We're short of a good way to let our operators work the robots' hands from a desk. We want a force-feedback exoskeleton glove for the right hand: it has to know where every finger is, sideways spread included, and let the wearer feel what the robot grips. Our own remote-operation team will build about 60 a year for its own desks, and the same people repair them between shifts. They're a small model shop of two, with no money for moulds or other hard tooling. Aim for about 2,500 euros a glove in parts and shop time.

Thumb, index, middle and ring finger should feel up to 20 N at the tip, and some grips last a minute. The little finger only has to be tracked. It must never bend a finger backward. With the power off the hand has to be free at once, and I want a stop switch on the glove itself. People open a fist in about 0.4 s, and the glove mustn't hold them back. They spread their fingers by 15 degrees to either side.

It goes on a size 9 hand: knuckles about 23 mm apart, fingers about 20 mm wide. They wear it for hours, so keep it to 420 g, and no more than 75 mm high above the back of the hand or it knocks the headset. The knit liner gets sweaty and must come off for washing. The desk unit exists already and gives 24 V, 2 A and USB through one thin lead with a four-pin M8 plug; nothing else may run to the desk. The room tracker screws on with a 1/4-20 thread.

**Design reasoning**

**What 20 N at a fingertip asks for**

The worst load on the frame is the curled thumb. Its nail pad then lies about 109 mm along the sideways axis from the thumb's mounting, so 20 N make 2.2 N m there. Grips that last a minute make heat the second load case, because a motor that holds a grip stands still. The third is mass: 420 g for everything.

**A folding chain on the back of each finger**

Hinges beside the finger joints are out: fingers 20 mm wide at 23 mm pitch leave 3 mm between them. A motor at each of three joints on four digits means twelve of about 40 g, or 480 g, which alone breaks the mass limit. Pull cables from the desk are ruled out by the single thin lead.

So each digit gets a zigzag chain above it, from a root that swings sideways to a plate on the nail. One cord along the chain draws its valleys shut and so lifts the fingertip. Six links of 35 mm make the chain. Four links of 52.5 mm would have the same length, but at the 68 degree climb over a straight finger they would rise 49 mm, plus 6 for the rounded end and 21.5 from pivots to hand: 76 mm, over the limit. The 35 mm links stay near 60. They are 18 mm wide, which leaves 5 mm between chains at the knuckles.

The same links serve all five digits. That suits the price, since a glove holds 35 links.

**Four motors standing on the hand**

A motor lying along the hand has its drum's axis in line with the cord, so each cord would need another turning roller. Standing upright, the drum takes the finger's cord level from the foot of the root's post. The price is height: the housing's roof is 67.5 mm above the hand.

I estimate that 0.28 to 0.35 of the cord's pull reaches a finger's tip, and 0.26 the thumb's. So 20 N need 71 N in a finger's cord and 77 N in the thumb's. The motor gives 12 mN m/A through a 33:1 gearbox at 80 %:
- Finger, 0.77 A: 0.24 N m on a cord radius of 2.75 mm, 88 N.
- Thumb, 0.70 A: 0.22 N m on 2.4 mm, 92 N.
- Lasting, 0.63 A: 73 N and 83 N.

Small drums, 4.9 mm for the fingers and 4.2 for the thumb, are what lets them hold 20 N for long: on 6 mm a finger's cord would keep 60 N, which is 17 at the tip. At 3400 degrees a second the fingers' cords run at 59.3 × 2.75 = 163 mm/s. The gearbox can be driven backward and there is no brake.

Holding costs 0.63² × 8 = 3.2 W a motor. A 25 mm fan blows in at the roof, past the motors and out through slots. A thermistor on each motor cuts the currents back should the fan fail.

**Wheels for a half-millimetre cord**

The cord is braided UHMWPE. Wrapped half round a wheel, 92 N press on it with 184 N. Ball bearings of 2 mm bore carry less than that at rest. The guide rollers are therefore pressed on hardened 2 mm pins that turn in polymer bearings: 92 / (2 × 1.9) = 24 MPa of the 80 allowed. At each peak there is room for a 4 × 9 × 2.5 ball bearing with a static rating of 225 N, and the cord runs on its outer ring.

One cord over six free pivots doesn't fix the chain's shape. On the driven digits a 1 mm stay from the last plate link to the nail plate keeps the last peak from straightening, so the pull reaches the fingertip. It costs travel: that peak opens only to 105 degrees with the nail plate straight.

**Measuring angles and force**

Every pivot pin and every sideways post carries a magnet, and a Hall sensor on a board close by reads it: eight a digit, forty in all. Two sensors share a board in every second link, so the plate links between need only a flat flexible circuit under a lid. The pins are stainless 303 and the sideways posts aluminium 7075, so neither disturbs the magnets. The cord ends on a small strain-gauged link in the last window.

Under 2.2 N m a post, 5.96 mm thick with a 1.8 mm bore, bends with 2200 / 20.6 = 107 MPa; its fillet carries more, an estimated 185, and 222 at the 24 N of full cord pull. The alloy yields near 500; fatigue in the fillet is still to be worked out. The three driven fingers' posts reach 11.4 mm into the hand plate; the little finger's and the thumb's reach 7.4 into their seats.

**What is made how**

At 60 gloves a year without moulds, the links are printed in PETG and their bores reamed. Root links, hand plate, housing, thumb bracket, shoes and covers are sintered PA12. It has no weak layers across the root's bore, lets the covers' snap leaves be built without supports, and stands the motors' warmth. Rollers, spools and posts are turned from aluminium, the pivot pins from stainless steel and the bushes from acetal. The motor plate and force links are laser-cut. Motors, bearings, hardened pins, fan and connectors are bought.

**Leads**

Six cores run from each root to the main board, plugged at both ends. At each of the six pivots that it passes, the flexible circuit winds one and a half turns like a clock spring, so it has no moving fold. Motors and chains use different plug series, which keeps 24 V off the sensors.

**Building, washing, repairing**

The thumb bracket goes on the hand plate first, then the five finished chains on their posts, each held by one screw. The motors follow as one unit, then hand shell, main board and housing. Four screws free the housing and give access to the plugs and the spools' knots. The liner has dovetailed shoes sewn on. They click into saddles and nail plates, and slide out for washing.

**Check against the brief**

The stops and the stronger thumb seat asked for here aren't in the model that follows yet, and hold up its release.

- 20 N at four tips: missed over the full travel. From a third of the stroke on, about 24 N are held; toward a straight finger the share falls to nothing. When the motor draws the digit back, a fifth is lost, which leaves 19 to 20 N. More near straight would invite backward bending: will the buyer accept less than 20 N there, and 19 on a digit that is drawn back?
- Grips of a minute: to be tested. From a third of the stroke on, the fingers hold 0.28 × 73 = 20 N, with nothing to spare, so the estimated 0.28 must be measured before the drums are turned in number; the thumb holds 0.26 × 83 = 22 N, on a 0.26 to be measured too. The higher current is allowed for 20 s from cold and 5 s from warm.
- Never bending backward: missed. The vanishing share near straight is meant to ensure it, and has to be tested, but that isn't enough. Each driven chain also needs fixed stops that end its lift at a straight finger, whatever the controller does; their places have to be worked out for each digit, since the same links fold differently over a finger and a thumb, and may cost travel.
- Free without power: to be tested for drag; the fingers' small drums raise the gearbox's share by a fifth over 6 mm ones. A stop switch in the housing's rear wall cuts the motors.
- Fist to open in 0.4 s: to be tested. About 63 mm of cord at 163 mm/s takes 0.39 s, without the time to get up to speed. A motor that lags leaves the cord slack and doesn't hold the finger, but its force then comes late.
- Spread of 15 degrees: met, 20.
- Tracking every finger: met, with eight sensors a digit. The fingers' posts tip by an estimated 1.8 degrees at 73 N and the thumb's by 4.5 at 92 N, unseen by the sensors, so the controller must correct for it.
- 420 g: missed, about 480 g, of which the motors are 160. Even a whole motor less would save only 40 of the 60 g too many: will the buyer accept 480?
- 75 mm: met by the glove itself, 67.5; missed with a usual room tracker screwed on, since its seat is 61 mm up and leaves it 14. The seat must go lower, or does the buyer leave the tracker out of the limit?
- 24 V, 2 A: met for a held grip, about 18 W in the windings at the highest currents, or 1.1 A in all with bridges, fan and electronics. Missed if all four motors pull and run at their limit: 3.01 A × 24 V = 72 W, so the controller must share out the current.
- Size 9 (seats 23 mm apart), M8 lead (four pins), tracker thread (1/4-20 insert), washable liner (its shoes slide out): met.
- 2,500 euros: not costed; parts and shop hours must be added up before release. Common links, no moulds and an undriven little finger serve it.
- Repair between shifts: to be timed. With the liner out, a driven chain comes off after four housing screws, its plug, its cord's knot and its own screw.

Weak spots: the thumb's seat has the smallest margin, an estimated 33 MPa of 48 at full cord pull. PA12 bears about half of those 48 under repeated grips, so this seat must be thickened, or made in aluminium, before release. On a still finger the full force takes about 36 ms, because 88 N first stretch the cord by 2.5 mm.

design.py (build123d, millimetres) builds the pieces and their assembly, and ends with product, the parts list, where each made piece names the folder of its shop programs. Its other words: bodies: what moves as one, the first standing still; joins: how the copies of a body hold; joints: a tree, each at 0 in the pose drawn; flexible: thin and springy; couples: gears, screws, belts and cables; cables: drawn only; order: each copy with the way it comes from, and how far; show: about six seconds of the product at work; stands: false if it is held, hung or bolted down; mounted: what a wall, door or bench holds; slings: cloth or cord fast to two bodies; yearly: how many are made in a year; spec: the ratings, loads, sizes and flows of such a product; drives: what moves each axis; tools: tool points with their payload. Part 1 of 4:

FILE: design.py
"""Force-feedback exoskeleton glove for the right hand: five sensed link chains, four of them pulled by motors."""
import functools
import math
from collections import defaultdict

from build123d import *


# Links. In a link's own frame x runs toward the fingertip, y toward the finger, z along the pivots; the cord lies at z = 0.
LINK = 35  # pivot to pivot
END_R = 6.25
TOP, BOTTOM = 9.8, -8.2  # outer faces of the two covers
MIDDLE = (TOP + BOTTOM) / 2
COVER, WALL, FLOOR = 0.8, 1.0, 0.8
WINDOW = 3.3  # half the gap between the two beams
KNUCKLE, KNUCKLE_R, PEAK_KNUCKLE_R = 3.0, 5, 5.7  # half width of the knuckle that turns in it, and its radius at a valley and at a peak
KNUCKLE_PLAY = 0.25
SLIT = 1.5  # between the lobes it is sawn clean
OPENING, OPENING_X, OPENING_Z = 1.4, (16.3, 30.6), (6.8, -6.0)  # square openings for the covers' hooks
HOOK_W, HOOK_T, HOOK_H, HOOK_FOOT, BARB = 1, 0.8, 2.2, 2.5, 0.45  # each barb stands on a spring leaf that lies along the wall
BAND_X, BAND_Z, BAND_RISE = (4, 10.2), 6.1, 0.5  # raised band behind the peak
SEAM = 0.4
BLOCK = [(2.2, -7), (11.4, -7), (14.4, -4), (14.4, 4.2), (2.2, -4.9)]  # cross block between the beams
BLOCK_SLIT, BLOCK_ROOF = (-5.3, -0.8), 12
WEAR_AT, WEAR_D, WEAR_HOLE, WEAR_HOLE_L = (10.5, -4.2), 2, 2.05, 7.3  # a polished steel pin keeps the cord from sawing into the block
ANCHOR_AT, ANCHOR_L, ANCHOR_BOSS_D, ANCHOR_BOSS_TOP = (27.5, -1.5), 10, 4, 6  # in the last link, a pin across the window holds the cord's end
FORCE_LINK_L, FORCE_LINK_W, FORCE_LINK_T, FORCE_LINK_HOLES = 9, 4.5, 1, (2.1, 1.5)  # it hangs on that pin, and the cord is tied to it
SPACER_BORE, SPACER_D, SPACER_L = 2.2, 4, 2.5  # two spacers keep it in the cord's plane
GAUGE, GAUGE_SLOT, GAUGE_SLOT_X = (4.5, 3.7, 0.2), (4.4, 5.6), 16.8  # half a bridge on each of its faces, so that bending cancels; the way up for their plug, and room for its leads to turn
LEAD, FORK_LEAD = 0.3, 0.4  # lead-in chamfers
STOP_X, SPUR_R = -4, 6.2  # a valley stops at straight: a spur on the knuckle meets a bar between the beams
STOP_BAR = [(STOP_X, 3.4), (STOP_X, 7), (-9.5, 7), (-9.5, 4.2), (-7, 2.2), (-4.8, 2.2)]  # from the valley's pivot
PEAK_MOUTH, VALLEY_MOUTH = (62, 224), 32.3  # the upper beam is open here, where the flex enters: degrees, x
HUB_R, HUB_TOP, HUB_FLAT = 3.4, 6.4, 2.95
PEG_D, PEG_X, BOARD_POST_D = 1.5, (11.5, 23.5), 3  # the sensor board is bonded on them
WEB_SLANT, WEB_HALF, WEB_T, LID_T = 24.5, 12.6, 2.2, 1.0  # slanted web of the plate link, and the lid over its flex
WEB_BEVEL, EDGE_RIB_W, EDGE_RIB_H, EDGE_RIB_X = (1.5, 0.5), 1.2, 1.6, -6  # at the web's peak end; under its plain edge
LOBES, LOBE_R = ((9.3, -5.6), (16, -5)), 3.3
RAMP, RAMP_FOOT = (18.6, -7), (5.8, 0.5)  # from the lobes the middle rib falls to this place on the web, still so far proud of it, and runs out at the peak
HOOD, HOOD_INSIDE, HOOD_STOP_R = (305, 323), 5.25, 6.5  # over the peak's bearing; its end, between these angles, stops the peak about 33 degrees short of straight
TUNNEL = ((25.4, -3.9), (34, -5.25))  # roof of the cord's way to the peak
# The flex is one layer of 0.012 rolled copper in 0.05 of polyimide, 6 cores at 0.5. It winds round each hub like a clock spring, with room for 200 degrees,
FLEX_T, FLEX_Z, FLEX_R, FLEX_TURNS = 0.2, (4.2, 7.7), 4.9, 1.5
FLEX_SOCKET, FLEX_SOCKET_X, FLEX_PITCH, TAB_Z, TAB_IN = (3.8, 5, 1), 5.6, 0.5, 7.75, 2  # for Hirose FH34SRJ-6S-0.5SH
TAB_T, STIFFENER_L = 0.3, 3.5  # a polyimide stiffener brings each tab's end to the 0.30 +/- 0.03 that this socket clamps

# Pivot
PIN_D, PIN_HOLE, PIN_Z = 2, 1.98, (-5.4, 5.3)
JOURNAL_D, JOURNAL_Z, KNURL_L = 2.4, 3.1, 1.3  # a knurl under the thick journal bites into the knuckle, and passes the head bush untouched
PIN_HEAD_D, PIN_HEAD_H = 4.2, 1.2
MAGNET_D, MAGNET_H, MAGNET_CUP, MAGNET_SEAT = 3, 1, 3.1, 0.8
BUSH_HOLE, BUSH_D, BUSH_PLAY, BUSH_L, BUSH_Z = 3.5, 3.55, 0.07, 2, 3.2  # pressing in takes 0.03 of the play
BUSH_FLANGE_D, BUSH_FLANGE_T = 4.6, 0.5
KEEPER_D, KEEPER_BORE, KEEPER_GAP = 4.4, 2.6, 0.15  # rings on the plain covers keep the tail bushes in

# The cord and its wheels. Wrapped half round a wheel, 92 N in the cord press on it with 184 N
CORD_D = 0.5  # braided UHMWPE, pre-stretched: it breaks at 400 N, at a knot at 200 N, and 88 N lengthen it by 2.5 mm
ROLLER_D, ROLLER_T, ROLLER_GROOVE, ROLLER_GROOVE_W = 6.5, 1.1, 0.4, 0.5  # a guide roller is pressed on a hardened pin, which turns in a polymer plain bearing in each cheek
ROLLER_HUB_D, ROLLER_HUB_W, TIGHT_BORE = 3, 1.35, 1.99
PLAIN_BORE, PLAIN_D, PLAIN_HOLE = 2.04, 3.53, 3.5  # 184 N load a bearing with 24 MPa of the 80 that it bears; a held grasp loads its seat with 7 to 9
PLAIN_L, LOBE_PLAIN_L = 3, KNUCKLE - SLIT / 2  # as sold, and trimmed flush with a lobe; each pair is pressed in against a shim in the slit
DOWEL_L, HORN_PIN_L, DECK_PIN_L, PIN_LEAD = 6, 8, 10, 0.35
HARD_PINS = {"Roller pin": DOWEL_L, "Horn pin": HORN_PIN_L, "Deck pin": DECK_PIN_L}
WIDE_ROLLER_W, WIDE_GROOVE_W, NEST_W = 3, 0.9, 3.4  # in the hub there is room for a wide roller, with its bearing inside, on a pin that stands still
NEST_PLAY, HORN_SLIT = 0.3, 1.8
PEAK_BEARING_BORE, PEAK_BEARING_D, PEAK_BEARING_W = 4, 9, 2.5  # ball bearing 684 without shields (ISO 618/4), C0 225 N; the cord runs on its outer ring, between the lips of the slit
PEAK_BOSS_D, PEAK_HEADROOM = 5.6, 0.5  # its inner ring stands on a boss of the nest's floor, well clear of the roof, which is printed on supports
PEAK_SLEEVE_D, PEAK_SLEEVE_HEAD_D, PEAK_HOLES = 3.99, 5, (3.97, 4.97)  # a sleeve, pressed into both cheeks, clamps that ring and takes the pivot pin
ROLLER_R, PULLEY_R, WEAR_R = (d / 2 + CORD_D / 2 + 0.05 for d in (ROLLER_D - 2 * ROLLER_GROOVE, PEAK_BEARING_D, WEAR_D))  # to the cord's middle
# A stay from the last plate link to the nail plate keeps the last peak from straightening, so that the pull reaches the fingertip without help from the saddles' friction
STAY_D, STAY_HOLE = 1, 1.2  # it is tied 26 long between the two, and carries up to 0.7 of the cord's pull
STAY_HOLES_X = (-6.4, -10)  # along the web: it is knotted under the first, and comes back through the second
STAY_AT, STAY_SLOPE, STAY_GROOVE_W = (STOP_X, 7), 20, 1.4  # it enters the nail plate's neck here, and is knotted in front of it

# Sensor boards
SENSOR_BOARD_T, SENSOR_BOARD_R, PEG_HOLE = 0.8, 3.6, 1.6  # the covers' leaves spring in to 3.9
SUR_PITCH, SUR_ENDS, SUR_L, SUR_W, SUR_H = 0.8, 3, 3.9, 2, 1.75  # JST SUR, mated: its length along the leads, its width upright, its height lying
GAUGE_PLUG_X, VIBRATOR_PLUG_X = 15.3, 28.5
CORES = ("+3V3", "SCL", "SDA", "GND", "VIB", "FORCE")  # along each chain, in the order of their contacts

# Root link: it swings about its own y axis
ROOT_REACH, HORN = 10, (-1.5, -25)  # splay axis to the first pivot; centre of the horn
HEEL, NOTCH, NOTCH_ANGLE = (-4.6, 0.5), (2.7, -1.2), 145  # the beams stand clear of the seat
SPINE, ROOT_COLLAR_TOP = 2.2, -1.3  # bevelled ridge down the back; round collar over the seat
TAIL_R, TAIL_HALF, TAIL_END = (7.9, 9.9), 3.5, 10  # swings between the splay stops
ROOT_WINDOW = [(8.4, 7), (5.5, 2.8), (5.5, -3), (4.3, -5), (2.8, -7), (2.8, -16), (5.6, -18), (5.6, -20), (20, -20), (20, 7)]
ROLLER_OFF, HORN_ROLLER_Y = 2.6, -21.2  # the rollers at both ends of the splay axis stand this far off it
ROOT_MOUTH = (-40, 125)
ROOT_HOOKS_REAR, ROOT_HOOKS_FRONT, BACK_OPENING_L = (6, 13, 24), (9, 23.5), 2.8
ROOT_PEGS, HARNESS_PLUG, RING_ROOM = ((-1.5, -12), (-1.5, -25)), (-1.9, -18.5), -9.1
RING_ROOM_X, BUSH_PROUD = (-4.5, 3.8), 0.2  # the shim ring comes in from the side, and the splay bush, not the sintered face, sets the end play under it
HARNESS_D, HARNESS_AT, HARNESS_OUT = 0.8, (-2.8, -18), (-3.9, -18)  # two twists of three cores, through the root and its plain cover
SLEEVE_BORE, SLEEVE_D, SLEEVE_HOLE, SLEEVE_L = 1.7, 2.8, 2.6, 6  # a rubber sleeve grips them there
SLEEVE_TOP = SLEEVE_L - WINDOW - FLOOR  # above it the cores fan out to their plug in a pocket
HORN_POCKET, POCKETS_TOP = [(-9, -32), (5, -32), (5, -26), (-2, -26), (-2, -22.5), (-5.2, -22.5), (-5.2, -13.6), (-2, -13.6), (-2, -10), (-9, -10)], 3.2  # under the plain cover
SPINE_ROOM = (10.5, 23.5, 1.1)  # from there the spine is hollow too: along the back from, to, and its wall
ROOT_STRUT, ROOT_STRUT_TOP = [(3.8, -1), (4.6, -1), (5.8, -4), (5.8, -15), (3.8, -15)], 6.2  # in each beam, it takes the horn's thrust past the ring magnet
KEYHOLE = (1.9, 6.6)  # lets their plug through
SPLAY, SPLAY_SPARE = 20, 2  # to each side; the stops stand a little further out

# Splay post, along the z axis of a seat
POST_D, POST_FILLET, POST_BORE, POST_TOP, POST_LAND_D = 5.96, 0.6, 1.8, 4.8, 3.96  # 20 N on the curled thumb bend the stem with 107 MPa, 185 in the fillet
SPLAY_HOLE, SPLAY_BUSH_D, SPLAY_BUSH_BORE, SPLAY_BUSH_L, SPLAY_FLANGE_D, SPLAY_FLANGE_T, SPLAY_RELIEF = 7, 7.03, 6.03, 10, 11, 0.75, 0.5
SEAT_Z, SEAT_R, LITTLE_SEAT_R, SEAT_BORE, SEAT_DEPTH = -7.6, 7.5, 6.5, 10, 7.6
SEAT_GUSSET, SEAT_GUSSET_T = 5, 2.5
COLLAR_D, FOOT_D, FOOT_Z, FOOT_LEAD = 11, 9.96, -15, 0.4
LONG_FOOT_Z, SKIRT_BORE = -19, 7.5  # a driven finger's post reaches right through the deck with a hollow skirt, which lengthens its lever
LOCK_ANGLE, LOCK_Z, LOCK_R, LOCK_TAP_L, LOCK_DRILL_L = 40, -12.5, 7.5, 3.7, 4.4  # one screw clocks and holds the post; without it the chain lifts out
SUNK_D, SUNK_H, LOCK_FLAT = 4.48, 1.24, 6  # countersunk head, ISO 10642 M2
FOOT_SLOT_END, FOOT_SLOT_TOP, FOOT_ROLLER_Z = 0.4, -7.8, -11.2
SHIM_Z, SHIM_BORE, SHIM_D, SHIM_T = 3.1, 4, 8, 0.3  # a shim ring DIN 988 under the clip reaches over the bush and keeps the root on its post
CLIP_Z, CLIP_GROOVE_D, CLIP_GROOVE_W = SHIM_Z + SHIM_T, 3.2, 0.65  # for an E-clip DIN 6799 3.2, of non-magnetic stainless steel
RING_D, RING_BORE, RING_H, SPIGOT_D = 6, 3, 2, 2.96

# Saddles and nail plates
PAD_TOP, SADDLE_LIP, NAIL_LIP, NAIL_BEVEL = 6.6, 0.7, 2, 0.8  # the lips end blunt
EYE_R, EYE_BORE, EYE_T = 3.8, 3, 1  # the saddle hangs loosely on the valley pin; under load it bears on the beams' ends
PADS = {  # from x, to x, width, crown and radius of the hollow
    "Finger saddle": (-10, 6, 16, 9.1, 16), "Thumb saddle": (-8, 9, 20.8, 9.1, 21),
    "Finger nail plate": (-9, 10, 16, 10.9, 12), "Thumb nail plate": (-10.5, 16, 18, 10.9, 80)}
SADDLE_SEAM_Y = 7.8
VIBRATOR_D, VIBRATOR_H, VIBRATOR_X = 7, 2, 3
POCKET_TOP, LEAD_Z = 7.2, 6
# A dovetailed shoe, sewn to the glove, slides into each pad from the rear and clicks in, so that the glove comes off for washing
SHOES = {  # length, thickness, half width at the foot and at the neck, height of the slope between them
    "Shoe": (13, 0.8, 5.7, 4.1, 1.6),  # a saddle only presses on its shoe
    "Nail shoe": (15, 1.7, 6, 4.7, 0.8)}  # a nail plate pulls on it: its lips reach 1.1 under the foot, and the cord draws it against the groove's closed end
NAIL_SHOE_X, SHOE_HOLLOW, SHOE_PLAY, SHOE_LAND = 0.5, 16, 0.2, 0.4
TONGUE_L, TONGUE_W, TONGUE_T, TONGUE_SLIT, CLICK_IN, CLICK_L, CLICK_H = 6.5, 2.8, 1.1, 0.5, 1.3, 1.8, 0.6
CLICK_RAMPS = (60, 30)  # the steep one holds the shoe, the flat one leads it in
STITCH_D, STITCH_PITCH, STITCH_SUNK = 1.2, (8, 6.6), 0.35

FINGER_PITCH = 23
SEAT_Y = [(1.5 - k) * FINGER_PITCH for k in range(4)]
DECK_Z, DECK_FLOOR, DECK_TOP, DECK_RIM = -19, -17.8, -17, 2.5  # the housing stands on the rim
DECK = [(8, 46), (7, 58), (-34, 53), (-72, 45), (-72, -43), (-34, -49.5), (8, -50)]
DECK_PANEL, DECK_PANEL_T = [(-69, 5), (-59.5, 5), (-59.5, -10), (-55, -14), (-55, -38), (-61, -38), (-61, -28), (-69, -28)], 0.8  # behind the screws the deck only keeps sweat off the board
SCALLOP, SCALLOP_SLOPE = [(4.5, 58.5), (0.5, 53.7), (-2, 53.7), (-4.5, 58.5)], 18  # in the deck's underside, at its edge
STRAP_LUG = (1.5, 53, -7)
# Hollow ribs between the drums, yoked behind the seats, lead the fingers' moments to the shell's screws. With 73 N in all three cords they carry 11 MPa and the seats 15,
# and the posts tip by 1.8 degrees, which the controller takes off the pose by the measured pull
RIB_W, RIB_WALL, RIB_ROOF, RIB_TOP, RIB_FRONT = 12, 1.1, 1.4, -7.5, -7.5
RIB_FLARE, RIB_KNEES, RIB_END_Z = (-19, 5.5), (-37, -47, -35), -12.5  # each widens from this x, by so much, toward the seat beside it; from its knee it falls to its screw
OUTER_RIB_W, YOKE_X = 5.5, -12  # a narrow one outside the index finger's drum ends on the doubler
ESCAPE_X, ESCAPE_D = -38, 4  # the powder runs out of them here
SHELL_SCREWS = [(-49, 23), (-54, -2.5), (-49, -24)]
HARNESS_ASIDE, HARNESS_SLOT = -12.3, 4.8
DOUBLER, DOUBLER_TOP = [(-70.2, 8), (-51, 8), (-44, 14), (-44, 37), (-52, 41), (-56, 46), (-66, 44.5), (-66, 37), (-70.2, 37)], -14  # the deck is thicker over the thumb bracket
TURN_BLOCK, TURN_CHANNEL = (7.5, 6, DECK_PIN_L), 3  # it carries the roller that turns the thumb's cord
CORD_WAY_D = (1.6, 3.8)  # from there to the guard ring its way through the ribs widens, so that it reaches the whole width of the drum
HOUSING = [(9, -50, 55, 34, 8, 14), (-13, -50, 54, 46, 8, 14), (-34, -49.5, 51, 46, 8, 14), (-72, -43, 45, 21, 8, 10)]  # x, sides, top, edge radii
HOUSING_WALL, PARTITION_X, PARTITION_T, VISOR = 0.85, -12.5, 0.8, [(-3, 56), (8, 12), (-1, -51)]
HOUSING_SCREWS, WELL_D, WELL_WALL, WELL_Z = [(-6.5, 51), (-67.5, 41.5), (-67.5, -39.5), (-38.5, -45)], 4.4, 0.9, -12  # reached from above, through wells
WELL_MOUTHS = (27, WELL_Z, WELL_Z, WELL_Z)  # from these heights they are open to the side, which leaves no feather edge
INSERT_D, INSERT_L, BOSS_D, SCREW_HOLE = 3, 4, 6, 2.4  # knurled heat-set inserts M2
SPOOL_D, DRUM_D, THUMB_DRUM_D, SHAFT_D, SHAFT_FLAT = 9, 4.9, 4.2, 3, 1  # the thumb needs more pull and less stroke
SPOOL_Z = (-16, -15.7, -15.2, -11.5, -8)  # foot, flange, drum, hub, top; a straight finger's cord lies on the drum in 6.2 turns, side by side
SPOOL_FOOT_D, TIE_HOLE_D, TIE_HOLE_R, SET_SCREW_Z = 4.2, 0.8, 3.5, -9.8
KNOT_D, KNOT_L = 2, 2  # the knot lies in a pocket in the hub's side, within reach once the housing is off
GUARD_BORE, GUARD_D, GUARD_TOP, GUARD_GATE = 9.6, 11.8, -11, (-80, -30)  # a ring round each drum keeps slack turns on it; its gate, from where the cord leaves the drum
DRUM_R, THUMB_DRUM_R = (d / 2 + CORD_D / 2 + 0.05 for d in (DRUM_D, THUMB_DRUM_D))
DRUM_Z, TURN_Z = (SPOOL_Z[2] + SPOOL_Z[3]) / 2, -12.3  # the thumb's cord crosses the deck at this height
BEARING_D, BEARING_W, BEARING_SEAT = 7, 3, 7.4  # ball bearing 683: it goes on last, so that its shaft centres it, and epoxy fills the gap
MOTOR_X, MOTOR_D, MOTOR_L, PILOT_D, MOTOR_PCD = -24, 16, 48, 7, 12.5
MOTORS = [(MOTOR_X, y - DRUM_R) for y in SEAT_Y]  # index, middle, ring, thumb
MOTOR_PLATE_Z, MOTOR_PLATE_T, MOTOR_PLATE_W, MOTOR_PLATE_R = -7, 1.2, 17, 8
PILOT_HOLE, MOTOR_HOLE, MOTOR_TAPS = 7.1, 1.8, [(-MOTOR_PCD / 2, 0), (MOTOR_PCD / 2, 0)]
MOTOR_PLATE_L = 3 * FINGER_PITCH + MOTOR_D
MOTOR_POSTS = [(x, y - FINGER_PITCH / 2) for x, y in MOTORS[:3]]
RIB_Y, OUTER_RIB_Y = [y for _, y in MOTOR_POSTS], MOTORS[0][1] + (FINGER_PITCH - RIB_W) / 2
MOTOR_Z = MOTOR_PLATE_Z + MOTOR_PLATE_T
THERMISTOR_Z, THERMISTOR_D, THERMISTOR_H = 30, 3, 1.5  # one on each motor's can, over its winding and in the lee of the fan
BOARD_AT, BOARD_SIZE, BOARD_T = (-52, 1, -7), (33, 74), 1
BOARD_HOLES = [(x, y) for x in (-13, 13) for y in (-33.5, 33.5)]
MOTOR_PLUGS = [(13, y) for y in (24, 8, -8, -24)]
CHAIN_PLUGS = [(-13, y) for y in (12, 0, -12, -24, 24)]  # JST SUR 6, as on the root boards: another series than the motors', so that no harness meets 24 V
SIGNAL_PLUG, POWER_PLUG_SIZE, SWITCH_PLUG_SIZE = (2.9, 8, 6.3), (12.4, 5.8, 9.8), (7.4, 5.8, 9.8)  # JST SH 6, XH 4 and XH 2, mated
POWER_PLUG, SWITCH_PLUG = (0, -33), (0, 33)
SMALL_PLUG, FAN_PLUG = (2.9, 4, 6.3), (-7.2, 33)  # JST SH 2, mated
THERMISTOR_PLUG_SIZE, THERMISTOR_PLUG = (2.9, 5, 6.3), (7.2, 33)  # JST SH 3, mated, its middle way empty: it is too wide for the fan's 24 V socket
SOCKET_AT, SWITCH_AT = (-12, 10), (14, 10)  # M8 panel socket and rocker switch, in the rear wall
SOCKET_PAD_D, SOCKET_PANEL = 18, 1.8  # the wall is thicker under the socket's nut
TRACKER_AT, TRACKER_D, TRACKER_L = (-48, -24), 8, 6.5  # 1/4-20 insert for a room tracker
TRACKER_BOSS_D, TRACKER_BOSS_L, TRACKER_RISE, TRACKER_RIB = 13.5, 7.5, 3, (1, 62, 7)  # a rib across the roof stiffens it
FAN_AT, FAN_PAD, FAN_PEG_L, GRILLE_SLOT, GRILLE_PITCH = (-53, 22), 2.4, 1.5, 2.6, 3.8  # it blows in at the roof, past the motors and out through the partition
VENT_W, VENT_H, VENT_PITCH, SIDE_VENT_Z, FRONT_VENT_Z = 3.4, 21, 5, (-3, 21), (4, 28)
FAN_SIDE, FAN_T, FAN_PITCH, FAN_HOLE, FAN_BORE, FAN_HUB, FAN_STRUT, FAN_BLADES = 25, 10, 20, 2.8, 22.6, 14, 1.8, 7
THUMB_SEAT, THUMB_YAW, THUMB_TILT, THUMB_CLOCK = (-83, 43, -46), 137, 69, -90
ARM_W, ARM_BOTTOM, ARM_FLARE = 12, -16.2, ((-25, 6), (-37, 10))  # the arm spreads into its foot
ARM_FOOT, ARM_FOOT_T = [(-71.5, 7.5), (-60, 7.5), (-54, 15), (-54, 27), (-51, 30), (-51, 41), (-57, 46), (-64, 45), (-71.5, 33)], 4.5
BRACKET_SCREWS, BRACKET_SCREW_Z, M3_HOLE, M3_INSERT_D = [(-66.5, 12), (-55.5, 32), (-60.5, 41)], -15, 3.4, 4  # they clamp the foot
BRACKET_DOWELS, BRACKET_DOWEL_D, BRACKET_DOWEL_L, DOWEL_HOLES = [(-57, 16), (-54.5, 38.5)], 3, 6, (2.98, 3.03)  # they take its twist: tight in the foot, free in the deck
THUMB_LEAD_HOLE, THUMB_LEAD_SLOT = (-45, 44.9), (9, 4)  # passes the harness's plug
CHEEK_W, CHEEK_X, TAIL_ROOM = 19, (-2, -11.5, -17), 14.2  # two cheeks bridge the notch in which the tail swings

KNIT, SHELL_T, SINK = 0.8, 1.2, 0.3  # the knit gives a little under each pad
PALM = [  # x, y, top, width, thickness on the thumb's and on the little finger's side, turn, lean
    (-15, 2.5, -21.5, 99, 23, 20, 0, 0), (-25, 2.5, -21.5, 97, 26, 20, 0, 0), (-38, 0, -21.5, 92, 30, 20, 0, 0), (-51, -4.5, -23.5, 83, 36, 24, 3, 2),
    (-62, -8, -26, 72, 41, 32, 10, 6), (-71, -10, -27, 69, 43, 40, 17, 11), (-80, -11.5, -27, 68, 43, 42, 22, 15)]
CUFF = [(-83.5, -14, -27, 70, 44, 44, 22, 15), (-87.5, -19, -29, 66, 42, 42, 23, 14), (-92.5, -24.5, -31, 66, 43, 43, 24, 12), (-97, -29.5, -33, 66, 43, 43, 25, 10)]
HEM_L, RIBS, RIB_RISE = 6, 56, 0.5
SHELL_FLAT = [(-15.5, 39), (-15.5, -28), (-52.5, -28), (-58, -8), (-58, 4), (-53, 12), (-53, 28), (-27, 28), (-21.5, 39)]  # under the hand plate
SHELL_WINDOWS = [((-33.5, -13), (23, 22)), ((-33.5, 13), (23, 22)), ((-45, -13), (12, 12)), ((-44, 10.5), (12, 15)), ((-71, 1), (16, 20))]  # they air the back of the hand
BEARING_RELIEF = 0.6  # the flat stands clear of the spools' bearings
PALM_FREE, PALM_FREE_Z = [(-53, 70), (-53, -70), (0, -70), (0, 34), (-33, 34), (-33, 70)], -39  # here the shell leaves the palm free
# The shell springs open on the little finger's side. A strap shuts it: sewn on under the wrist, led round a bridge on the back and laid back on its own loop pile
SHELL_GAP_Y, STRAP, STRAP_W, STRAP_T = -36, Pos(-66.5, -10) * Rot(0, 0, 15), 16, 1
STRAP_SEWN, STRAP_STITCHES, STRAP_END_Z, SHELL_MIDDLE_Z = -10, [(x, y) for x in (-5, 5) for y in (-13, -18)], -56, -45
BRIDGE_Y, BRIDGE_T, BRIDGE_FOOT = (-21, -15), 1.5, 3
THUMB_BASE, THUMB_BASE_WAY, THUMB_BASE_R, BALL_R = (-55.5, 27, -57.5), (0.3, 0.9, -0.3), 15, 17  # where the thumb leaves its ball
RIM_T, RIM_DEPTH = 1.2, 5.5  # collar round it
THUMB_HEEL, THUMB_HEEL_R = (-71, 18.5, -58.5), 13  # the shell swells between the ball and the wrist

HAND = Pos(-47.5, 31, 53.3) * Rot(0, 0, 209) * Rot(89, 0, 0) * Rot(0, 0, -9)
POSE = {
    "index": (9.3, 32, 92, -56.5, 95.5, -28, 110, -20, 8, 20),
    "middle": (3.2, 29.5, 95.5, -43.5, 88.5, -21.5, 118, -24, 2, 17),
    "ring": (-2, 26, 92.5, -41.5, 95, -26, 114, -17, 2, 19),
    "little": (-5, 34, 92, -59, 116, -39.5, 116, -18, 6, 22),
    "thumb": (0, -74.5, 150, -126, 121.5, -134, 131.5, -74, 58, 66)}
OPEN_FINGER = (-68, 145, -135, 143, -135, 150, -100, 60, 66)  # over a straight finger
CURLED_THUMB = (-20, 102, -34, 52, -58, 119, -60, 16, 50)
FIST = 0.15
PEAK, VALLEY = (36, 151), (-148, -2)  # two or three degrees short of where the links meet
# These are the bare hinges' ranges. On a driven digit the stay goes taut sooner: it lets the last peak open to 105 degrees with the nail plate straight, and to 135 with it folded
TIP = (-120, -2)  # folded, only the glove's fingertip stops the nail plate
RANGES = [(-SPLAY, SPLAY), (-75, 48), PEAK, VALLEY, PEAK, VALLEY, PEAK, TIP]  # they follow a finger from straight to a fist of 90, 120 and 80 degrees
DIGITS = list(POSE)

ON_END = (Align.CENTER, Align.CENTER, Align.MIN)
HANGING = (Align.CENTER, Align.CENTER, Align.MAX)
WEB = Pos(LINK / 2, 0) * Rot(0, 0, -WEB_SLANT)
HORN_SLOPE = math.degrees(math.atan2(-HORN[1], ROOT_REACH - HORN[0]))
BACK_SLOPE = math.degrees(math.atan2(HORN[1] - HEEL[1], HORN[0] - HEEL[0]) - math.asin(END_R / math.dist(HORN, HEEL)))
ROOT_BACK = Pos(*HEEL) * Rot(0, 0, BACK_SLOPE)  # x runs up the root's back, y into it
HORN_ROLLER = (ROLLER_OFF, HORN_ROLLER_Y)
LINK_TABS, ROOT_TABS = [Location(), Pos(LINK, 0) * Rot(0, 0, 180)], [Pos(ROOT_REACH, 0) * Rot(0, 0, HORN_SLOPE + 180)]  # at each pivot, x points to the flex's socket
ANCHOR = Pos(*ANCHOR_AT) * Rot(0, 0, math.degrees(math.atan2(WEAR_AT[1] + WEAR_R - ANCHOR_AT[1], WEAR_AT[0] - ANCHOR_AT[0])))  # x points up the cord
STAY_WAY, STAY_WAY_L = Pos(*STAY_AT) * Rot(0, 0, -STAY_SLOPE) * Rot(0, 90, 0), 10.5  # z runs forward through the nail plate's neck
FOOT_ROLLER = Pos(-ROLLER_OFF, 0, FOOT_ROLLER_Z) * Rot(90, 0, 0)
ARM = Pos(*THUMB_SEAT) * Rot(0, 0, THUMB_YAW)
POSTS = [*(Pos(0, y, 0) for y in SEAT_Y), ARM * Rot(0, THUMB_TILT, 0)]
LOCK = Rot(0, 0, LOCK_ANGLE) * Pos(LOCK_R, 0, LOCK_Z) * Rot(0, 90, 0)  # the face of the screw's head, in a seat's frame
SEATS = [*POSTS[:4], POSTS[4] * Rot(0, 0, THUMB_CLOCK)]


def polar(r, angle, x=0, y=0):
    return x + r * math.cos(math.radians(angle)), y + r * math.sin(math.radians(angle))


def spot(place, x=0, y=0, z=0):
    return (place * Pos(x, y, z)).position


def chain(angles, root=Location()):
    """Frames of a chain: root, plate and window links in turn, nail plate, and the two saddles."""
    frames = [root]
    for k, angle in enumerate(angles[:7]):
        frames.append(frames[-1] * Pos(LINK if k else ROOT_REACH, 0) * Rot(0, 0, angle))
    return frames + [frames[3] * Rot(0, 0, angles[7]), frames[5] * Rot(0, 0, angles[8])]


FRAMES = {digit: chain(POSE[digit][1:], HAND * seat * Rot(0, 0, POSE[digit][0]) * Rot(-90, 0, 0)) for digit, seat in zip(DIGITS, SEATS)}


# ---------------------------------------------------------------- outlines and shared features

def fan(x, y, r, start, end):
    """A sector about (x, y), between two angles."""
    with BuildSketch(mode=Mode.PRIVATE) as sector:
        with BuildLine():
            ThreePointArc(*(polar(r, a, x, y) for a in (start, (start + end) / 2, end)))
            Polyline(polar(r, end, x, y), (x, y), polar(r, start, x, y))
        make_face()
    return sector.sketch


def area(*corners):
    """A polygon that faces +z, whichever way its corners run."""
    turning = sum(a[0] * b[1] - a[1] * b[0] for a, b in zip(corners, corners[1:] + corners[:1]))
    return Face(Wire.make_polygon(corners if turning > 0 else corners[::-1]))


def link_outline(r=END_R):
    return slot(Location(), LINK, 2 * r)


def root_outline(r=END_R):
    front, back = HORN_SLOPE - 90, BACK_SLOPE - 90
    with BuildSketch(mode=Mode.PRIVATE) as outline:
        with BuildLine():
            ThreePointArc(*(polar(END_R, a, ROOT_REACH) for a in (front, 45, NOTCH_ANGLE)))
            Polyline(polar(END_R, NOTCH_ANGLE, ROOT_REACH), NOTCH, HEEL, polar(END_R, back, *HORN))
            ThreePointArc(*(polar(END_R, a, *HORN) for a in (back, -90, front)))
            Line(polar(END_R, front, *HORN), polar(END_R, front, ROOT_REACH))
        make_face()
        if r < END_R:
            offset(amount=r - END_R)
    return outline.sketch


def layer(outline, z0, z1, mode=Mode.ADD):
    """Extrudes an outline between two heights, into the part that is being built."""
    extrude(Pos(0, 0, z0) * outline, amount=z1 - z0, dir=(0, 0, 1), mode=mode)


def rod(d, z0, z1, places=((0, 0),), mode=Mode.ADD):
    """Round bosses or holes along z."""
    for x, y in places:
        layer(Pos(x, y) * Face(Wire.make_circle(d / 2)), z0, z1, mode)


def lead_in(d, z, places, way, size=LEAD):
    """Chamfers the mouths of holes at height z; way is the side of the open air."""
    for x, y in places:
        add(Solid.make_cone(d / 2 + size, d / 2 - 0.1, size + 0.1, Plane((x, y, z), z_dir=(0, 0, -way))), mode=Mode.SUBTRACT)


def slot(place, length, width):
    """A round-ended outline from a place's origin along its x."""
    with BuildSketch(mode=Mode.PRIVATE) as outline:
        with Locations((length / 2, 0)):
            SlotCenterToCenter(length, width)
    return place * outline.sketch


def keyhole(x, y):
    return slot(Pos(x, y - (KEYHOLE[1] - KEYHOLE[0]) / 2) * Rot(0, 0, 90), KEYHOLE[1] - KEYHOLE[0], KEYHOLE[0])


def roller_seats(centres, half):
    """The hole for a guide roller's two plain bearings, through both cheeks."""
    rod(PLAIN_HOLE, -half, half, centres, Mode.SUBTRACT)
    for side in (1, -1):
        lead_in(PLAIN_HOLE, side * half, centres, side)


def leaves(wall, first, second):
    """Two barbs along a wall's inner face (y outward), each with the length of its leaf to the foot between them."""
    reach = (second - first - HOOK_FOOT) / 2
    return [(wall * Pos(first, 0), reach), (wall * Pos(second, 0), -reach)]


INSIDE = END_R - WALL
LINK_HOOKS = leaves(Pos(0, INSIDE), *OPENING_X) + leaves(Rot(0, 0, 180) * Pos(0, INSIDE), -OPENING_X[1], -OPENING_X[0])
ROOT_REAR = [ROOT_BACK * Pos(s, WALL) * Rot(0, 0, 180) for s in ROOT_HOOKS_REAR]
ROOT_HOOKS = [(ROOT_REAR[1], -7.3), *leaves(Pos(ROOT_REACH, 0) * Rot(0, 0, HORN_SLOPE + 180) * Pos(0, INSIDE), *ROOT_HOOKS_FRONT)]


def beams(outline, window, mouths, tabs, pegs):
    """Two hollow beams with a window between them, their bush hubs and the sensor board's posts."""
    board_z, pivots = TOP - COVER - SENSOR_BOARD_T, [tuple(tab.position)[:2] for tab in tabs]
    layer(outline(), BOTTOM + COVER, TOP - COVER)
    layer(window, -WINDOW, WINDOW, Mode.SUBTRACT)
    for room in (outline(INSIDE), *mouths):
        layer(room, WINDOW + FLOOR, TOP, Mode.SUBTRACT)
    layer(outline(INSIDE), BOTTOM, -WINDOW - FLOOR, Mode.SUBTRACT)
    rod(2 * HUB_R, WINDOW, HUB_TOP, pivots)
    rod(2 * HUB_R, -HUB_TOP, -WINDOW, pivots)
    rod(BOARD_POST_D, WINDOW + FLOOR, board_z, pegs)
    rod(PEG_D, board_z, TOP - COVER - 0.2, pegs)
    rod(BUSH_HOLE, BOTTOM, TOP, pivots, Mode.SUBTRACT)
    shoulder = BUSH_Z + BUSH_L - BUSH_FLANGE_T
    rod(BUSH_FLANGE_D + 0.3, shoulder, TOP, pivots, Mode.SUBTRACT)
    rod(BUSH_FLANGE_D + 0.3, BOTTOM, -shoulder, pivots, Mode.SUBTRACT)
    for side in (1, -1):
        lead_in(BUSH_HOLE, side * shoulder, pivots, side)
        bevel = area((END_R - FORK_LEAD - 0.1, side * (WINDOW - 0.1)), (END_R + 0.1, side * (WINDOW - 0.1)), (END_R + 0.1, side * (WINDOW + FORK_LEAD + 0.1)))
        for tab in tabs:  # leads the knuckle in between the beams
            add(tab * Solid.revolve(Plane.YZ * bevel, 180, Axis.Z), mode=Mode.SUBTRACT)
    for tab in tabs:  # the flex's tab rises from a flat
        layer(tab * area((HUB_FLAT, -2), (HUB_R + 0.1, -2), (HUB_R + 0.1, 2), (HUB_FLAT, 2)), WINDOW + FLOOR, HUB_TOP, Mode.SUBTRACT)


def openings(places, length=OPENING):
    with Locations(*(place * Pos(0, 1.8, z) for place in places for z in OPENING_Z)):
        Box(length, 4, OPENING, mode=Mode.SUBTRACT)


def cover(outline, hooks, side, pivots=()):
    """A flat cover whose barbs catch in the square openings, where a pin frees them again; side 1 is the sensor's."""
    face = TOP if side > 0 else BOTTOM
    back, catch = face - side * COVER, OPENING_Z[side < 0] + side * (OPENING / 2 - 0.15)
    edge = catch + side * 0.3
    barb = area((-0.2, catch), (BARB, catch), (BARB, catch - side * 0.3), (-0.2, catch - side * 1.2))
    strip = lambda x0, x1: area((x0, -0.1), (x1, -0.1), (x1, -0.1 - HOOK_T), (x0, -0.1 - HOOK_T))
    with BuildPart() as part:
        layer(outline(), *sorted((face, back)))
        for place, reach in hooks:
            along = math.copysign(1, reach)
            layer(place * strip(reach, reach + along * HOOK_FOOT), *sorted((back, edge - side * HOOK_H)))
            layer(place * strip(-along * HOOK_W / 2, reach), *sorted((edge, edge - side * HOOK_H)))
            extrude(place * Plane.YZ.location * barb, amount=HOOK_W / 2, both=True)
        rod(KEEPER_D, back, -BUSH_Z - BUSH_L - KEEPER_GAP, pivots)
        rod(KEEPER_BORE, back, 0, pivots, Mode.SUBTRACT)
    return part.part


def turned(*profile):
    """A round piece from its half section (radius, z)."""
    with BuildPart() as part:
        revolve(Plane.XZ * area(*profile), Axis.Z)
    return part.part


# ---------------------------------------------------------------- the chain

def make_window_link():
    with BuildSketch() as window:
        Rectangle(4 * LINK, 4 * END_R)
        add(area(*BLOCK), mode=Mode.SUBTRACT)
        add(Pos(LINK, 0) * area(*STOP_BAR), mode=Mode.SUBTRACT)
        Circle(PEAK_KNUCKLE_R + KNUCKLE_PLAY)
    mouths = [fan(0, 0, 2 * END_R, *PEAK_MOUTH), area((VALLEY_MOUTH, -8), (LINK + 8, -8), (LINK + 8, 8), (LINK, 8), (LINK, 0), (VALLEY_MOUTH, 0))]
    with BuildPart() as link:
        beams(link_outline, window.sketch, mouths, LINK_TABS, [(x, 0) for x in PEG_X])
        band = area((-END_R, -BAND_Z), (-END_R, BAND_Z), (-END_R - BAND_RISE, BAND_Z - BAND_RISE), (-END_R - BAND_RISE, BAND_RISE - BAND_Z))
        extrude(Plane.YZ.offset(BAND_X[0]) * band, amount=BAND_X[1] - BAND_X[0])
        with Locations(*((x, -END_R - 1 + SEAM, MIDDLE) for x in BAND_X)):
            Box(SEAM, 2, TOP - BOTTOM, mode=Mode.SUBTRACT)
        with Locations((sum(BAND_X) / 2, -END_R - 1.1, 0)):
            Box(BAND_X[1] - BAND_X[0], 2, SEAM, mode=Mode.SUBTRACT)
        with Locations((BLOCK[0][0], -END_R - 1 + SEAM / 2, 0)):
            Box(BAND_X[0] - BLOCK[0][0], 2, SEAM, align=(Align.MIN, Align.CENTER, Align.CENTER), mode=Mode.SUBTRACT)
        roof, floor = BLOCK_SLIT
        layer(area((0, roof), (BLOCK_ROOF, roof), (BLOCK_ROOF, -8), (16, -8), (16, floor), (9.5, floor), (9.5, 2), (0, 2)), -SLIT / 2, SLIT / 2, Mode.SUBTRACT)
        rod(WEAR_HOLE, -WINDOW - FLOOR, WEAR_HOLE_L - WINDOW - FLOOR, [WEAR_AT], Mode.SUBTRACT)
        rod(ANCHOR_BOSS_D, WINDOW, ANCHOR_BOSS_TOP, [ANCHOR_AT])
        rod(ANCHOR_BOSS_D, -ANCHOR_L / 2, -WINDOW, [ANCHOR_AT])
        rod(WEAR_HOLE, -ANCHOR_L / 2, ANCHOR_L / 2, [ANCHOR_AT], Mode.SUBTRACT)
        lead_in(WEAR_HOLE, -ANCHOR_L / 2, [ANCHOR_AT], -1)
        with Locations((GAUGE_SLOT_X, 0, WINDOW + FLOOR / 2)):
            Box(*GAUGE_SLOT, FLOOR, mode=Mode.SUBTRACT)
        openings([place for place, _ in LINK_HOOKS])
    return link.part


def make_force_link():
    with BuildPart() as link:
        layer(slot(Location(), FORCE_LINK_L, FORCE_LINK_W), 0, FORCE_LINK_T)
        for x, d in zip((0, FORCE_LINK_L), FORCE_LINK_HOLES):
            rod(d, 0, FORCE_LINK_T, [(x, 0)], Mode.SUBTRACT)
    return link.part


def make_sensor_cover():
    return cover(link_outline, LINK_HOOKS, 1)


def make_plain_cover():
    return cover(link_outline, LINK_HOOKS, -1, [(0, 0), (LINK, 0)])


def web_strip(y0, y1, x0=-WEB_HALF, x1=WEB_HALF):
    return WEB * area((x0, y0), (x1, y0), (x1, y1), (x0, y1))


LID_FACE = -WEB_T / 2 + LID_T
BEVEL = area((WEB_HALF - WEB_BEVEL[0], -WEB_T / 2), (WEB_HALF, WEB_BEVEL[1] - WEB_T / 2), (WEB_HALF, -WEB_T / 2))

def plate_link(first):
    """The first of a chain needs no spur, which leaves its root a full wall round the splay bush."""
    corner = lambda x, y: tuple(spot(WEB, x, y))[:2]
    with BuildSketch() as spur:
        Circle(SPUR_R)
        add(area((STOP_X, 0), (5, 0), (5, 7), (STOP_X, 7)), mode=Mode.INTERSECT)
    with BuildSketch() as rib:
        add(area((0, 0), polar(KNUCKLE_R, 97), corner(-WEB_HALF, WEB_T / 2), corner(0, WEB_T / 2), polar(KNUCKLE_R, 103, LINK), (LINK, 0), (LINK, -END_R),
                 corner(WEB_HALF, -WEB_T / 2), corner(RAMP_FOOT[0], -WEB_T / 2 - RAMP_FOOT[1]), RAMP, (LOBES[1][0], -7.6), (LOBES[0][0], -7.6), (6.2, -3), (3, -3)))
        if not first:
            add(spur.sketch)
        Circle(KNUCKLE_R)
        with Locations((LINK, 0)):
            Circle(PEAK_KNUCKLE_R)
        with Locations(*LOBES):
            Circle(LOBE_R)
        add(fan(LINK, 0, END_R, 270, HOOD[1]))
        add(fan(LINK, 0, HOOD_STOP_R, *HOOD))
    with BuildSketch() as slit:  # the cord's way, and room for the rollers and the saddle's eye
        add(area(corner(-WEB_HALF - 0.1, -WEB_T / 2), corner(0, -WEB_T / 2), (LINK, -1), *TUNNEL[::-1], (TUNNEL[0][0], -10), (-6, -10), (-6, 8), (4.9, 8)))
        add(slot(Pos(LINK, 0) * Rot(0, 0, 90), END_R, 2 * HOOD_INSIDE))
        add(fan(LINK, 0, END_R + 1, HOOD[1], 450))
    with BuildPart() as link:
        layer(web_strip(-WEB_T / 2, WEB_T / 2), BOTTOM, KNUCKLE)
        layer(web_strip(LID_FACE, WEB_T / 2), KNUCKLE, WINDOW + FLOOR)
        layer(web_strip(LID_FACE + FLEX_T, WEB_T / 2), WINDOW + FLOOR, TOP)
        layer(WEB * BEVEL, BOTTOM, -KNUCKLE, Mode.SUBTRACT)
        layer(WEB * area((-WEB_HALF, WEB_T / 2), (EDGE_RIB_X, WEB_T / 2 + EDGE_RIB_H), (WEB_HALF - 3, WEB_T / 2)), BOTTOM, BOTTOM + EDGE_RIB_W)
        layer(rib.sketch, -KNUCKLE, KNUCKLE)
        layer(slit.sketch, -SLIT / 2, SLIT / 2, Mode.SUBTRACT)
        roller_seats(LOBES, KNUCKLE)
        half = PEAK_BEARING_W / 2  # the bearing's nest opens toward the finger, with a flared mouth
        for room in (slot(Pos(LINK, 0) * Rot(0, 0, 90), END_R, PEAK_BEARING_D + 2 * NEST_PLAY), Pos(LINK, 0) * area((0, 1), (4.8, 1), (6, 1.6), (0, 2 * END_R))):
            layer(room, -half - NEST_PLAY, half + PEAK_HEADROOM, Mode.SUBTRACT)
        rod(PEAK_BOSS_D, -KNUCKLE, -half, [(LINK, 0)])
        for d, z in zip(PEAK_HOLES, (-KNUCKLE, 0)):
            rod(d, z, KNUCKLE, [(LINK, 0)], Mode.SUBTRACT)
        lead_in(PEAK_HOLES[1], KNUCKLE, [(LINK, 0)], 1)
        rod(PIN_HOLE, -KNUCKLE, KNUCKLE, mode=Mode.SUBTRACT)
        lead_in(PIN_HOLE, KNUCKLE, [(0, 0)], 1)
        if not first:
            with Locations(*(WEB * Pos(x, 0) * Rot(90, 0, 0) for x in STAY_HOLES_X)):
                Cylinder(STAY_HOLE / 2, WEB_T + 1, mode=Mode.SUBTRACT)
    return link.part


def make_first_plate_link():
    return plate_link(True)


def make_plate_link():
    return plate_link(False)


def make_flex_lid():
    """In the web's frame."""
    with BuildPart() as lid:
        layer(WEB.inverse() * web_strip(-WEB_T / 2, LID_FACE), KNUCKLE, TOP)
        layer(BEVEL, KNUCKLE, TOP, Mode.SUBTRACT)
    return lid.part


def flex_coil(end, face):
    """One face of half a flex jumper, in the web's frame: where it leaves the web, then a point at every eighth of a turn."""
    hub, out = Vector(polar(end * LINK / 2, WEB_SLANT)), -end * face * FLEX_T / 2
    mouth, steps = Vector(end * WEB_HALF, LID_FACE + (1 + face) * FLEX_T / 2), round(8 * FLEX_TURNS)
    reach = Vector(end * WEB_HALF, LID_FACE + FLEX_T / 2) - hub
    start = math.degrees(math.atan2(reach.Y, reach.X) + math.acos(FLEX_R / reach.length))
    return [mouth, *(Vector(polar(FLEX_R + (HUB_R + 1.5 * FLEX_T - FLEX_R) * k / steps + out, start + 45 * k, hub.X, hub.Y)) for k in range(steps + 1))]


def make_flex_jumper():
    """Crosses the web and winds in toward each pivot's hub."""
    faces = [[flex_coil(end, face) for end in (-1, 1)] for face in (1, -1)]
    with BuildPart() as jumper:
        with BuildSketch(Plane.XY.offset(FLEX_Z[0])):
            with BuildLine():
                for first, second in faces:
                    Polyline(first[1], first[0], second[0], second[1])
                    for coil in (first, second):
                        for k in range(1, len(coil) - 1, 2):
                            ThreePointArc(*coil[k:k + 3])
                for a, b in zip(*faces):
                    Line(a[-1], b[-1])
            make_face()
        extrude(amount=FLEX_Z[1] - FLEX_Z[0], dir=(0, 0, 1))
    return jumper.part


def make_flex_tail():
    """The jumper's innermost turn is stuck round the hub, and a tab on its edge folds over the coil into the socket."""
    half = (FLEX_Z[1] - FLEX_Z[0]) / 2
    with BuildPart() as tail:
        for out, mode in ((FLEX_T, Mode.ADD), (0, Mode.SUBTRACT)):
            with BuildSketch(Plane.XY.offset(FLEX_Z[0])):
                Circle(HUB_R + out)
                split(bisect_by=Plane.YZ.offset(HUB_FLAT + out), keep=Keep.BOTTOM)
            extrude(amount=2 * half, mode=mode)
        rise, end = HUB_FLAT + FLEX_T, FLEX_SOCKET_X + TAB_IN
        tab = area((HUB_FLAT, FLEX_Z[1] - 1), (rise, FLEX_Z[1] - 1), (rise, TAB_Z), (end, TAB_Z), (end, TAB_Z + TAB_T),
                   (end - STIFFENER_L, TAB_Z + TAB_T), (end - STIFFENER_L, TAB_Z + FLEX_T), (HUB_FLAT, TAB_Z + FLEX_T))
        extrude(Plane.XZ * tab, amount=half, both=True)
    return tail.part


def make_flex_socket():
    with BuildPart() as socket:
        with Locations((FLEX_SOCKET_X, 0, TOP - COVER - SENSOR_BOARD_T)):
            Box(*FLEX_SOCKET, align=(Align.MIN, Align.CENTER, Align.MAX))
        with Locations((FLEX_SOCKET_X, 0, TAB_Z)):
            Box(TAB_IN, FLEX_Z[1] - FLEX_Z[0] + 0.06, TAB_T, align=(Align.MIN, Align.CENTER, Align.MIN), mode=Mode.SUBTRACT)
    return socket.part


def make_root_link():
    with BuildSketch() as window:
        add(area(*ROOT_WINDOW))
        with Locations((ROOT_REACH, 0)):
            Circle(KNUCKLE_R + KNUCKLE_PLAY)
    with BuildSketch() as pocket:
        add(root_outline(INSIDE))
        add(area(*HORN_POCKET), mode=Mode.INTERSECT)
    with BuildPart() as root:
        with Locations(Pos(0, END_R) * Rot(90, 0, 0)):
            Cylinder(END_R, END_R - ROOT_COLLAR_TOP, align=ON_END)
            Box(ROOT_REACH, 2 * END_R, END_R - ROOT_COLLAR_TOP, align=(Align.MIN, Align.CENTER, Align.MIN))
        beams(root_outline, window.sketch, [fan(ROOT_REACH, 0, END_R + 1, *ROOT_MOUTH)], ROOT_TABS, ROOT_PEGS)
        z0, z1 = BOTTOM + COVER, TOP - COVER
        spine = area((0.5, z0), (0, z0), (-SPINE, z0 + 1.5 * SPINE), (-SPINE, z1 - 1.5 * SPINE), (0, z1), (0.5, z1))
        extrude(ROOT_BACK * Plane.YZ.location * spine, amount=math.sqrt(math.dist(HORN, HEEL) ** 2 - END_R ** 2))
        tail = area((2.5, -5), (END_R, -5), (END_R, -TAIL_R[0]), (TAIL_END, -TAIL_R[0]), (TAIL_END, -TAIL_R[1]), (2.5, -TAIL_R[1]))
        extrude(Plane.YZ * tail, amount=TAIL_HALF, both=True)
        bush_top = END_R + SPLAY_FLANGE_T - SPLAY_BUSH_L
        with Locations(Pos(0, END_R) * Rot(90, 0, 0)):
            Cylinder(SPLAY_HOLE / 2, END_R - bush_top, align=ON_END, mode=Mode.SUBTRACT)
            Cone(SPLAY_HOLE / 2 + 0.3, SPLAY_HOLE / 2 - 0.1, 0.4, align=ON_END, mode=Mode.SUBTRACT)
        (rear, front), ledge = RING_ROOM_X, bush_top + BUSH_PROUD
        layer(area((rear, ledge), (6, ledge), (6, RING_ROOM), (rear, RING_ROOM)), -WINDOW, WINDOW, Mode.SUBTRACT)  # room for shim ring, clip and ring magnet
        layer(area((rear, ledge), (front, ledge), (front, RING_ROOM), (rear, RING_ROOM)), -WINDOW - FLOOR - 0.1, WINDOW + FLOOR, Mode.SUBTRACT)
        over = HORN_ROLLER_Y - ROLLER_R - CORD_D
        layer(area((-1, -7), (-1, over), (8, over), (8, -7)), -HORN_SLIT / 2, HORN_SLIT / 2, Mode.SUBTRACT)
        roller_seats([HORN_ROLLER], WINDOW + FLOOR)
        layer(pocket.sketch, BOTTOM, POCKETS_TOP, Mode.SUBTRACT)
        start, end, wall = SPINE_ROOM
        layer(ROOT_BACK * area((start, wall - SPINE), (end, wall - SPINE), (end, WALL + 0.1), (start, WALL + 0.1)), -WINDOW - FLOOR, POCKETS_TOP, Mode.SUBTRACT)
        for side in (1, -1):
            layer(area(*ROOT_STRUT), *sorted((side * (WINDOW + FLOOR), side * ROOT_STRUT_TOP)))
        rod(SLEEVE_HOLE, BOTTOM, TOP, [HARNESS_AT], Mode.SUBTRACT)
        layer(keyhole(*HARNESS_AT), BOTTOM, TOP, Mode.SUBTRACT)
        layer(keyhole(*HARNESS_PLUG), SLEEVE_TOP, TOP, Mode.SUBTRACT)
        openings(ROOT_REAR, BACK_OPENING_L)
        openings([place for place, _ in ROOT_HOOKS[1:]])
    return root.part


def make_root_sensor_cover():
    return cover(root_outline, ROOT_HOOKS, 1)


def make_root_plain_cover():
    with BuildPart() as lid:
        add(cover(root_outline, ROOT_HOOKS, -1, [(ROOT_REACH, 0)]))
        rod(2.8, BOTTOM, BOTTOM + COVER, [HARNESS_OUT], Mode.SUBTRACT)
        layer(keyhole(*HARNESS_OUT), BOTTOM, BOTTOM + COVER, Mode.SUBTRACT)
    return lid.part


def dovetail(name, play=0.0):
    """A shoe's section, about the crown of its hollow."""
    _, thick, foot, neck, slope = SHOES[name]
    side = [(-thick, foot + play), (SHOE_LAND - thick, foot + play), (SHOE_LAND + slope - thick, neck + play), (3, neck + play)]
    return Plane.YZ * area(*side, *((y, -z) for y, z in side[::-1]))


def shoe_of(pad_name):
    """The shoe that a pad takes, and its place there."""
    x0, x1, _, crown, _ = PADS[pad_name]
    return ("Nail shoe", Pos(NAIL_SHOE_X, crown, MIDDLE)) if "nail" in pad_name else ("Shoe", Pos((x0 + x1) / 2, crown, MIDDLE))


def sewn_shoe(name):
    length, thick, *_ = SHOES[name]
    with BuildPart() as shoe:
        extrude(dovetail(name), amount=length / 2, both=True)
        with Locations(Pos(0, SHOE_HOLLOW) * Rot(0, 90, 0)):
            Cylinder(SHOE_HOLLOW, length, mode=Mode.SUBTRACT)
        chamfer(shoe.edges().filter_by(Axis.Z).group_by(Axis.X)[-1].sort_by(Axis.Y)[0], LEAD)
        with Locations(*((-length / 2, 0, side * (TONGUE_W + TONGUE_SLIT) / 2) for side in (1, -1))):
            Box(2 * TONGUE_L, 4, TONGUE_SLIT, mode=Mode.SUBTRACT)
        with Locations((-length / 2, TONGUE_T - thick)):  # the tongue of a thick shoe is thinned
            Box(2 * TONGUE_L, 2, TONGUE_W + TONGUE_SLIT, align=(Align.CENTER, Align.MIN, Align.CENTER), mode=Mode.SUBTRACT)
        rear, front = (CLICK_H / math.tan(math.radians(ramp)) for ramp in CLICK_RAMPS)
        click = area((-CLICK_L / 2, 0), (rear - CLICK_L / 2, -CLICK_H), (CLICK_L / 2 - front, -CLICK_H), (CLICK_L / 2, 0))
        layer(Pos(CLICK_IN - length / 2, -thick) * click, -TONGUE_W / 2, TONGUE_W / 2)
        with BuildSketch(Plane.XZ.offset(thick)):  # the thread lies sunk between its holes
            with GridLocations(0, STITCH_PITCH[1], 1, 2):
                SlotCenterToCenter(STITCH_PITCH[0], STITCH_D)
        extrude(amount=-STITCH_SUNK, mode=Mode.SUBTRACT)
        with BuildSketch(Plane.XZ):
            with GridLocations(*STITCH_PITCH, 2, 2):
                Circle(STITCH_D / 2)
        extrude(amount=2, both=True, mode=Mode.SUBTRACT)
    return shoe.part


def make_shoe():
    return sewn_shoe("Shoe")


def make_nail_shoe():
    return sewn_shoe("Nail shoe")


def pad(name, lip_w, bevel=0.0):
    """A block that lies on the finger, hollowed to fit it, with the groove for its shoe."""
    x0, x1, width, crown, radius = PADS[name]
    lip = crown + radius - math.sqrt(radius ** 2 - (width / 2 - lip_w) ** 2)
    with BuildSketch(mode=Mode.PRIVATE) as side:
        add(area((x0, PAD_TOP), (x1, PAD_TOP), (x1, lip), (x0, lip)))
        fillet(side.vertices().group_by(Axis.Y)[0].sort_by(Axis.X)[-1], 3)
        chamfer(side.vertices().group_by(Axis.Y)[0].sort_by(Axis.X)[0], 1)
    layer(side.sketch, MIDDLE - width / 2, MIDDLE + width / 2)
    for way_out in (1, -1) * bool(bevel):
        edge = MIDDLE + way_out * width / 2
        extrude(Plane.YZ * area((lip - bevel, edge), (lip, edge), (lip, edge - way_out * bevel)), amount=x1 - x0, both=True, mode=Mode.SUBTRACT)
    with Locations(Pos(0, crown + radius, MIDDLE) * Rot(0, 90, 0)):
        Cylinder(radius, 60, mode=Mode.SUBTRACT)
    shoe, place = shoe_of(name)
    length, thick, *_ = SHOES[shoe]
    extrude(place * Pos(length / 2, 0) * dovetail(shoe, SHOE_PLAY), amount=x1 - x0, dir=(-1, 0, 0), mode=Mode.SUBTRACT)
    with Locations(place * Pos(CLICK_IN - length / 2, -thick)):
        Box(CLICK_L, 2 * CLICK_H + 0.1, TONGUE_W + 2 * SHOE_PLAY, mode=Mode.SUBTRACT)


def saddle_on(name):
    with BuildPart() as saddle:
        pad(name, SADDLE_LIP)
        rod(2 * EYE_R, -EYE_T / 2, EYE_T / 2)
        layer(area((-2.8, 0), (2.8, 0), (2.2, PAD_TOP + 0.5), (-2.8, PAD_TOP + 0.5)), -EYE_T / 2, EYE_T / 2)
        rod(EYE_BORE, -1, 1, mode=Mode.SUBTRACT)
        with Locations(*((0, SADDLE_SEAM_Y, MIDDLE + side * PADS[name][2] / 2) for side in (1, -1))):
            Box(30, SEAM, SEAM, mode=Mode.SUBTRACT)
    return saddle.part


def make_finger_saddle():
    return saddle_on("Finger saddle")


def make_thumb_saddle():
    return saddle_on("Thumb saddle")


def nail_plate(name):
    with BuildPart() as nail:
        pad(name, NAIL_LIP, NAIL_BEVEL)
        rod(2 * KNUCKLE_R, -KNUCKLE, KNUCKLE)
        layer(area((STOP_X, 0), (KNUCKLE_R, 0), (KNUCKLE_R + 1.5, PAD_TOP + 0.5), (STOP_X, PAD_TOP + 0.5)), -KNUCKLE, KNUCKLE)
        rod(PIN_HOLE, -KNUCKLE, KNUCKLE, mode=Mode.SUBTRACT)
        lead_in(PIN_HOLE, KNUCKLE, [(0, 0)], 1)
        with Locations(Pos(VIBRATOR_X, POCKET_TOP) * Rot(-90, 0, 0)):  # a pocket, and a way out for its leads
            Cylinder(VIBRATOR_D / 2 + 0.1, 6, align=ON_END, mode=Mode.SUBTRACT)
        left, right, floor = VIBRATOR_X - 0.6, VIBRATOR_X + 0.6, POCKET_TOP + VIBRATOR_H
        layer(area((left, POCKET_TOP), (right, POCKET_TOP), (right, floor), (left, floor)), 0, LEAD_Z, Mode.SUBTRACT)
        layer(area((left - 1, 5), (right + 1, 5), (right + 1, floor), (left - 1, floor)), LEAD_Z - 1.4, LEAD_Z + 0.6, Mode.SUBTRACT)
        with Locations((STOP_X, STAY_AT[1] + STAY_HOLE / 2)):  # the stay lies in a groove, and passes through the neck
            Box(10, STAY_HOLE + 1, STAY_GROOVE_W, align=(Align.MAX, Align.MAX, Align.CENTER), mode=Mode.SUBTRACT)
        with Locations(STAY_WAY * Pos(0, 0, STAY_WAY_L / 2 + 0.5)):
            Cylinder(STAY_HOLE / 2, STAY_WAY_L + 2, mode=Mode.SUBTRACT)
    return nail.part


def make_finger_nail_plate():
    return nail_plate("Finger nail plate")


def make_thumb_nail_plate():
    return nail_plate("Thumb nail plate")


def make_pivot_pin():
    r, journal, head, top, cup = PIN_D / 2, JOURNAL_D / 2, PIN_HEAD_D / 2, PIN_Z[1] + PIN_HEAD_H, MAGNET_CUP / 2
    return turned((0, PIN_Z[0]), (r - LEAD, PIN_Z[0]), (r, PIN_Z[0] + LEAD), (r, JOURNAL_Z), (journal, JOURNAL_Z + journal - r), (journal, PIN_Z[1]),
                  (head, PIN_Z[1]), (head, top), (cup, top), (cup, top - MAGNET_SEAT), (0, top - MAGNET_SEAT))


def make_peak_sleeve():
    """Its head is knurled."""
    bore, r, head, under = TIGHT_BORE / 2, PEAK_SLEEVE_D / 2, PEAK_SLEEVE_HEAD_D / 2, PEAK_BEARING_W / 2
    return turned((bore, -KNUCKLE), (r - LEAD, -KNUCKLE), (r, LEAD - KNUCKLE), (r, under), (head, under), (head, KNUCKLE), (bore + LEAD, KNUCKLE), (bore, KNUCKLE - LEAD))


def bush(shaft):
    bore, r, under = (shaft + BUSH_PLAY) / 2, BUSH_D / 2, BUSH_L - BUSH_FLANGE_T
    return turned((bore, 0), (r - LEAD, 0), (r, LEAD), (r, under), (BUSH_FLANGE_D / 2, under), (BUSH_FLANGE_D / 2, BUSH_L), (bore, BUSH_L))


def make_head_bush():
    return bush(JOURNAL_D)


def make_tail_bush():
    return bush(PIN_D)
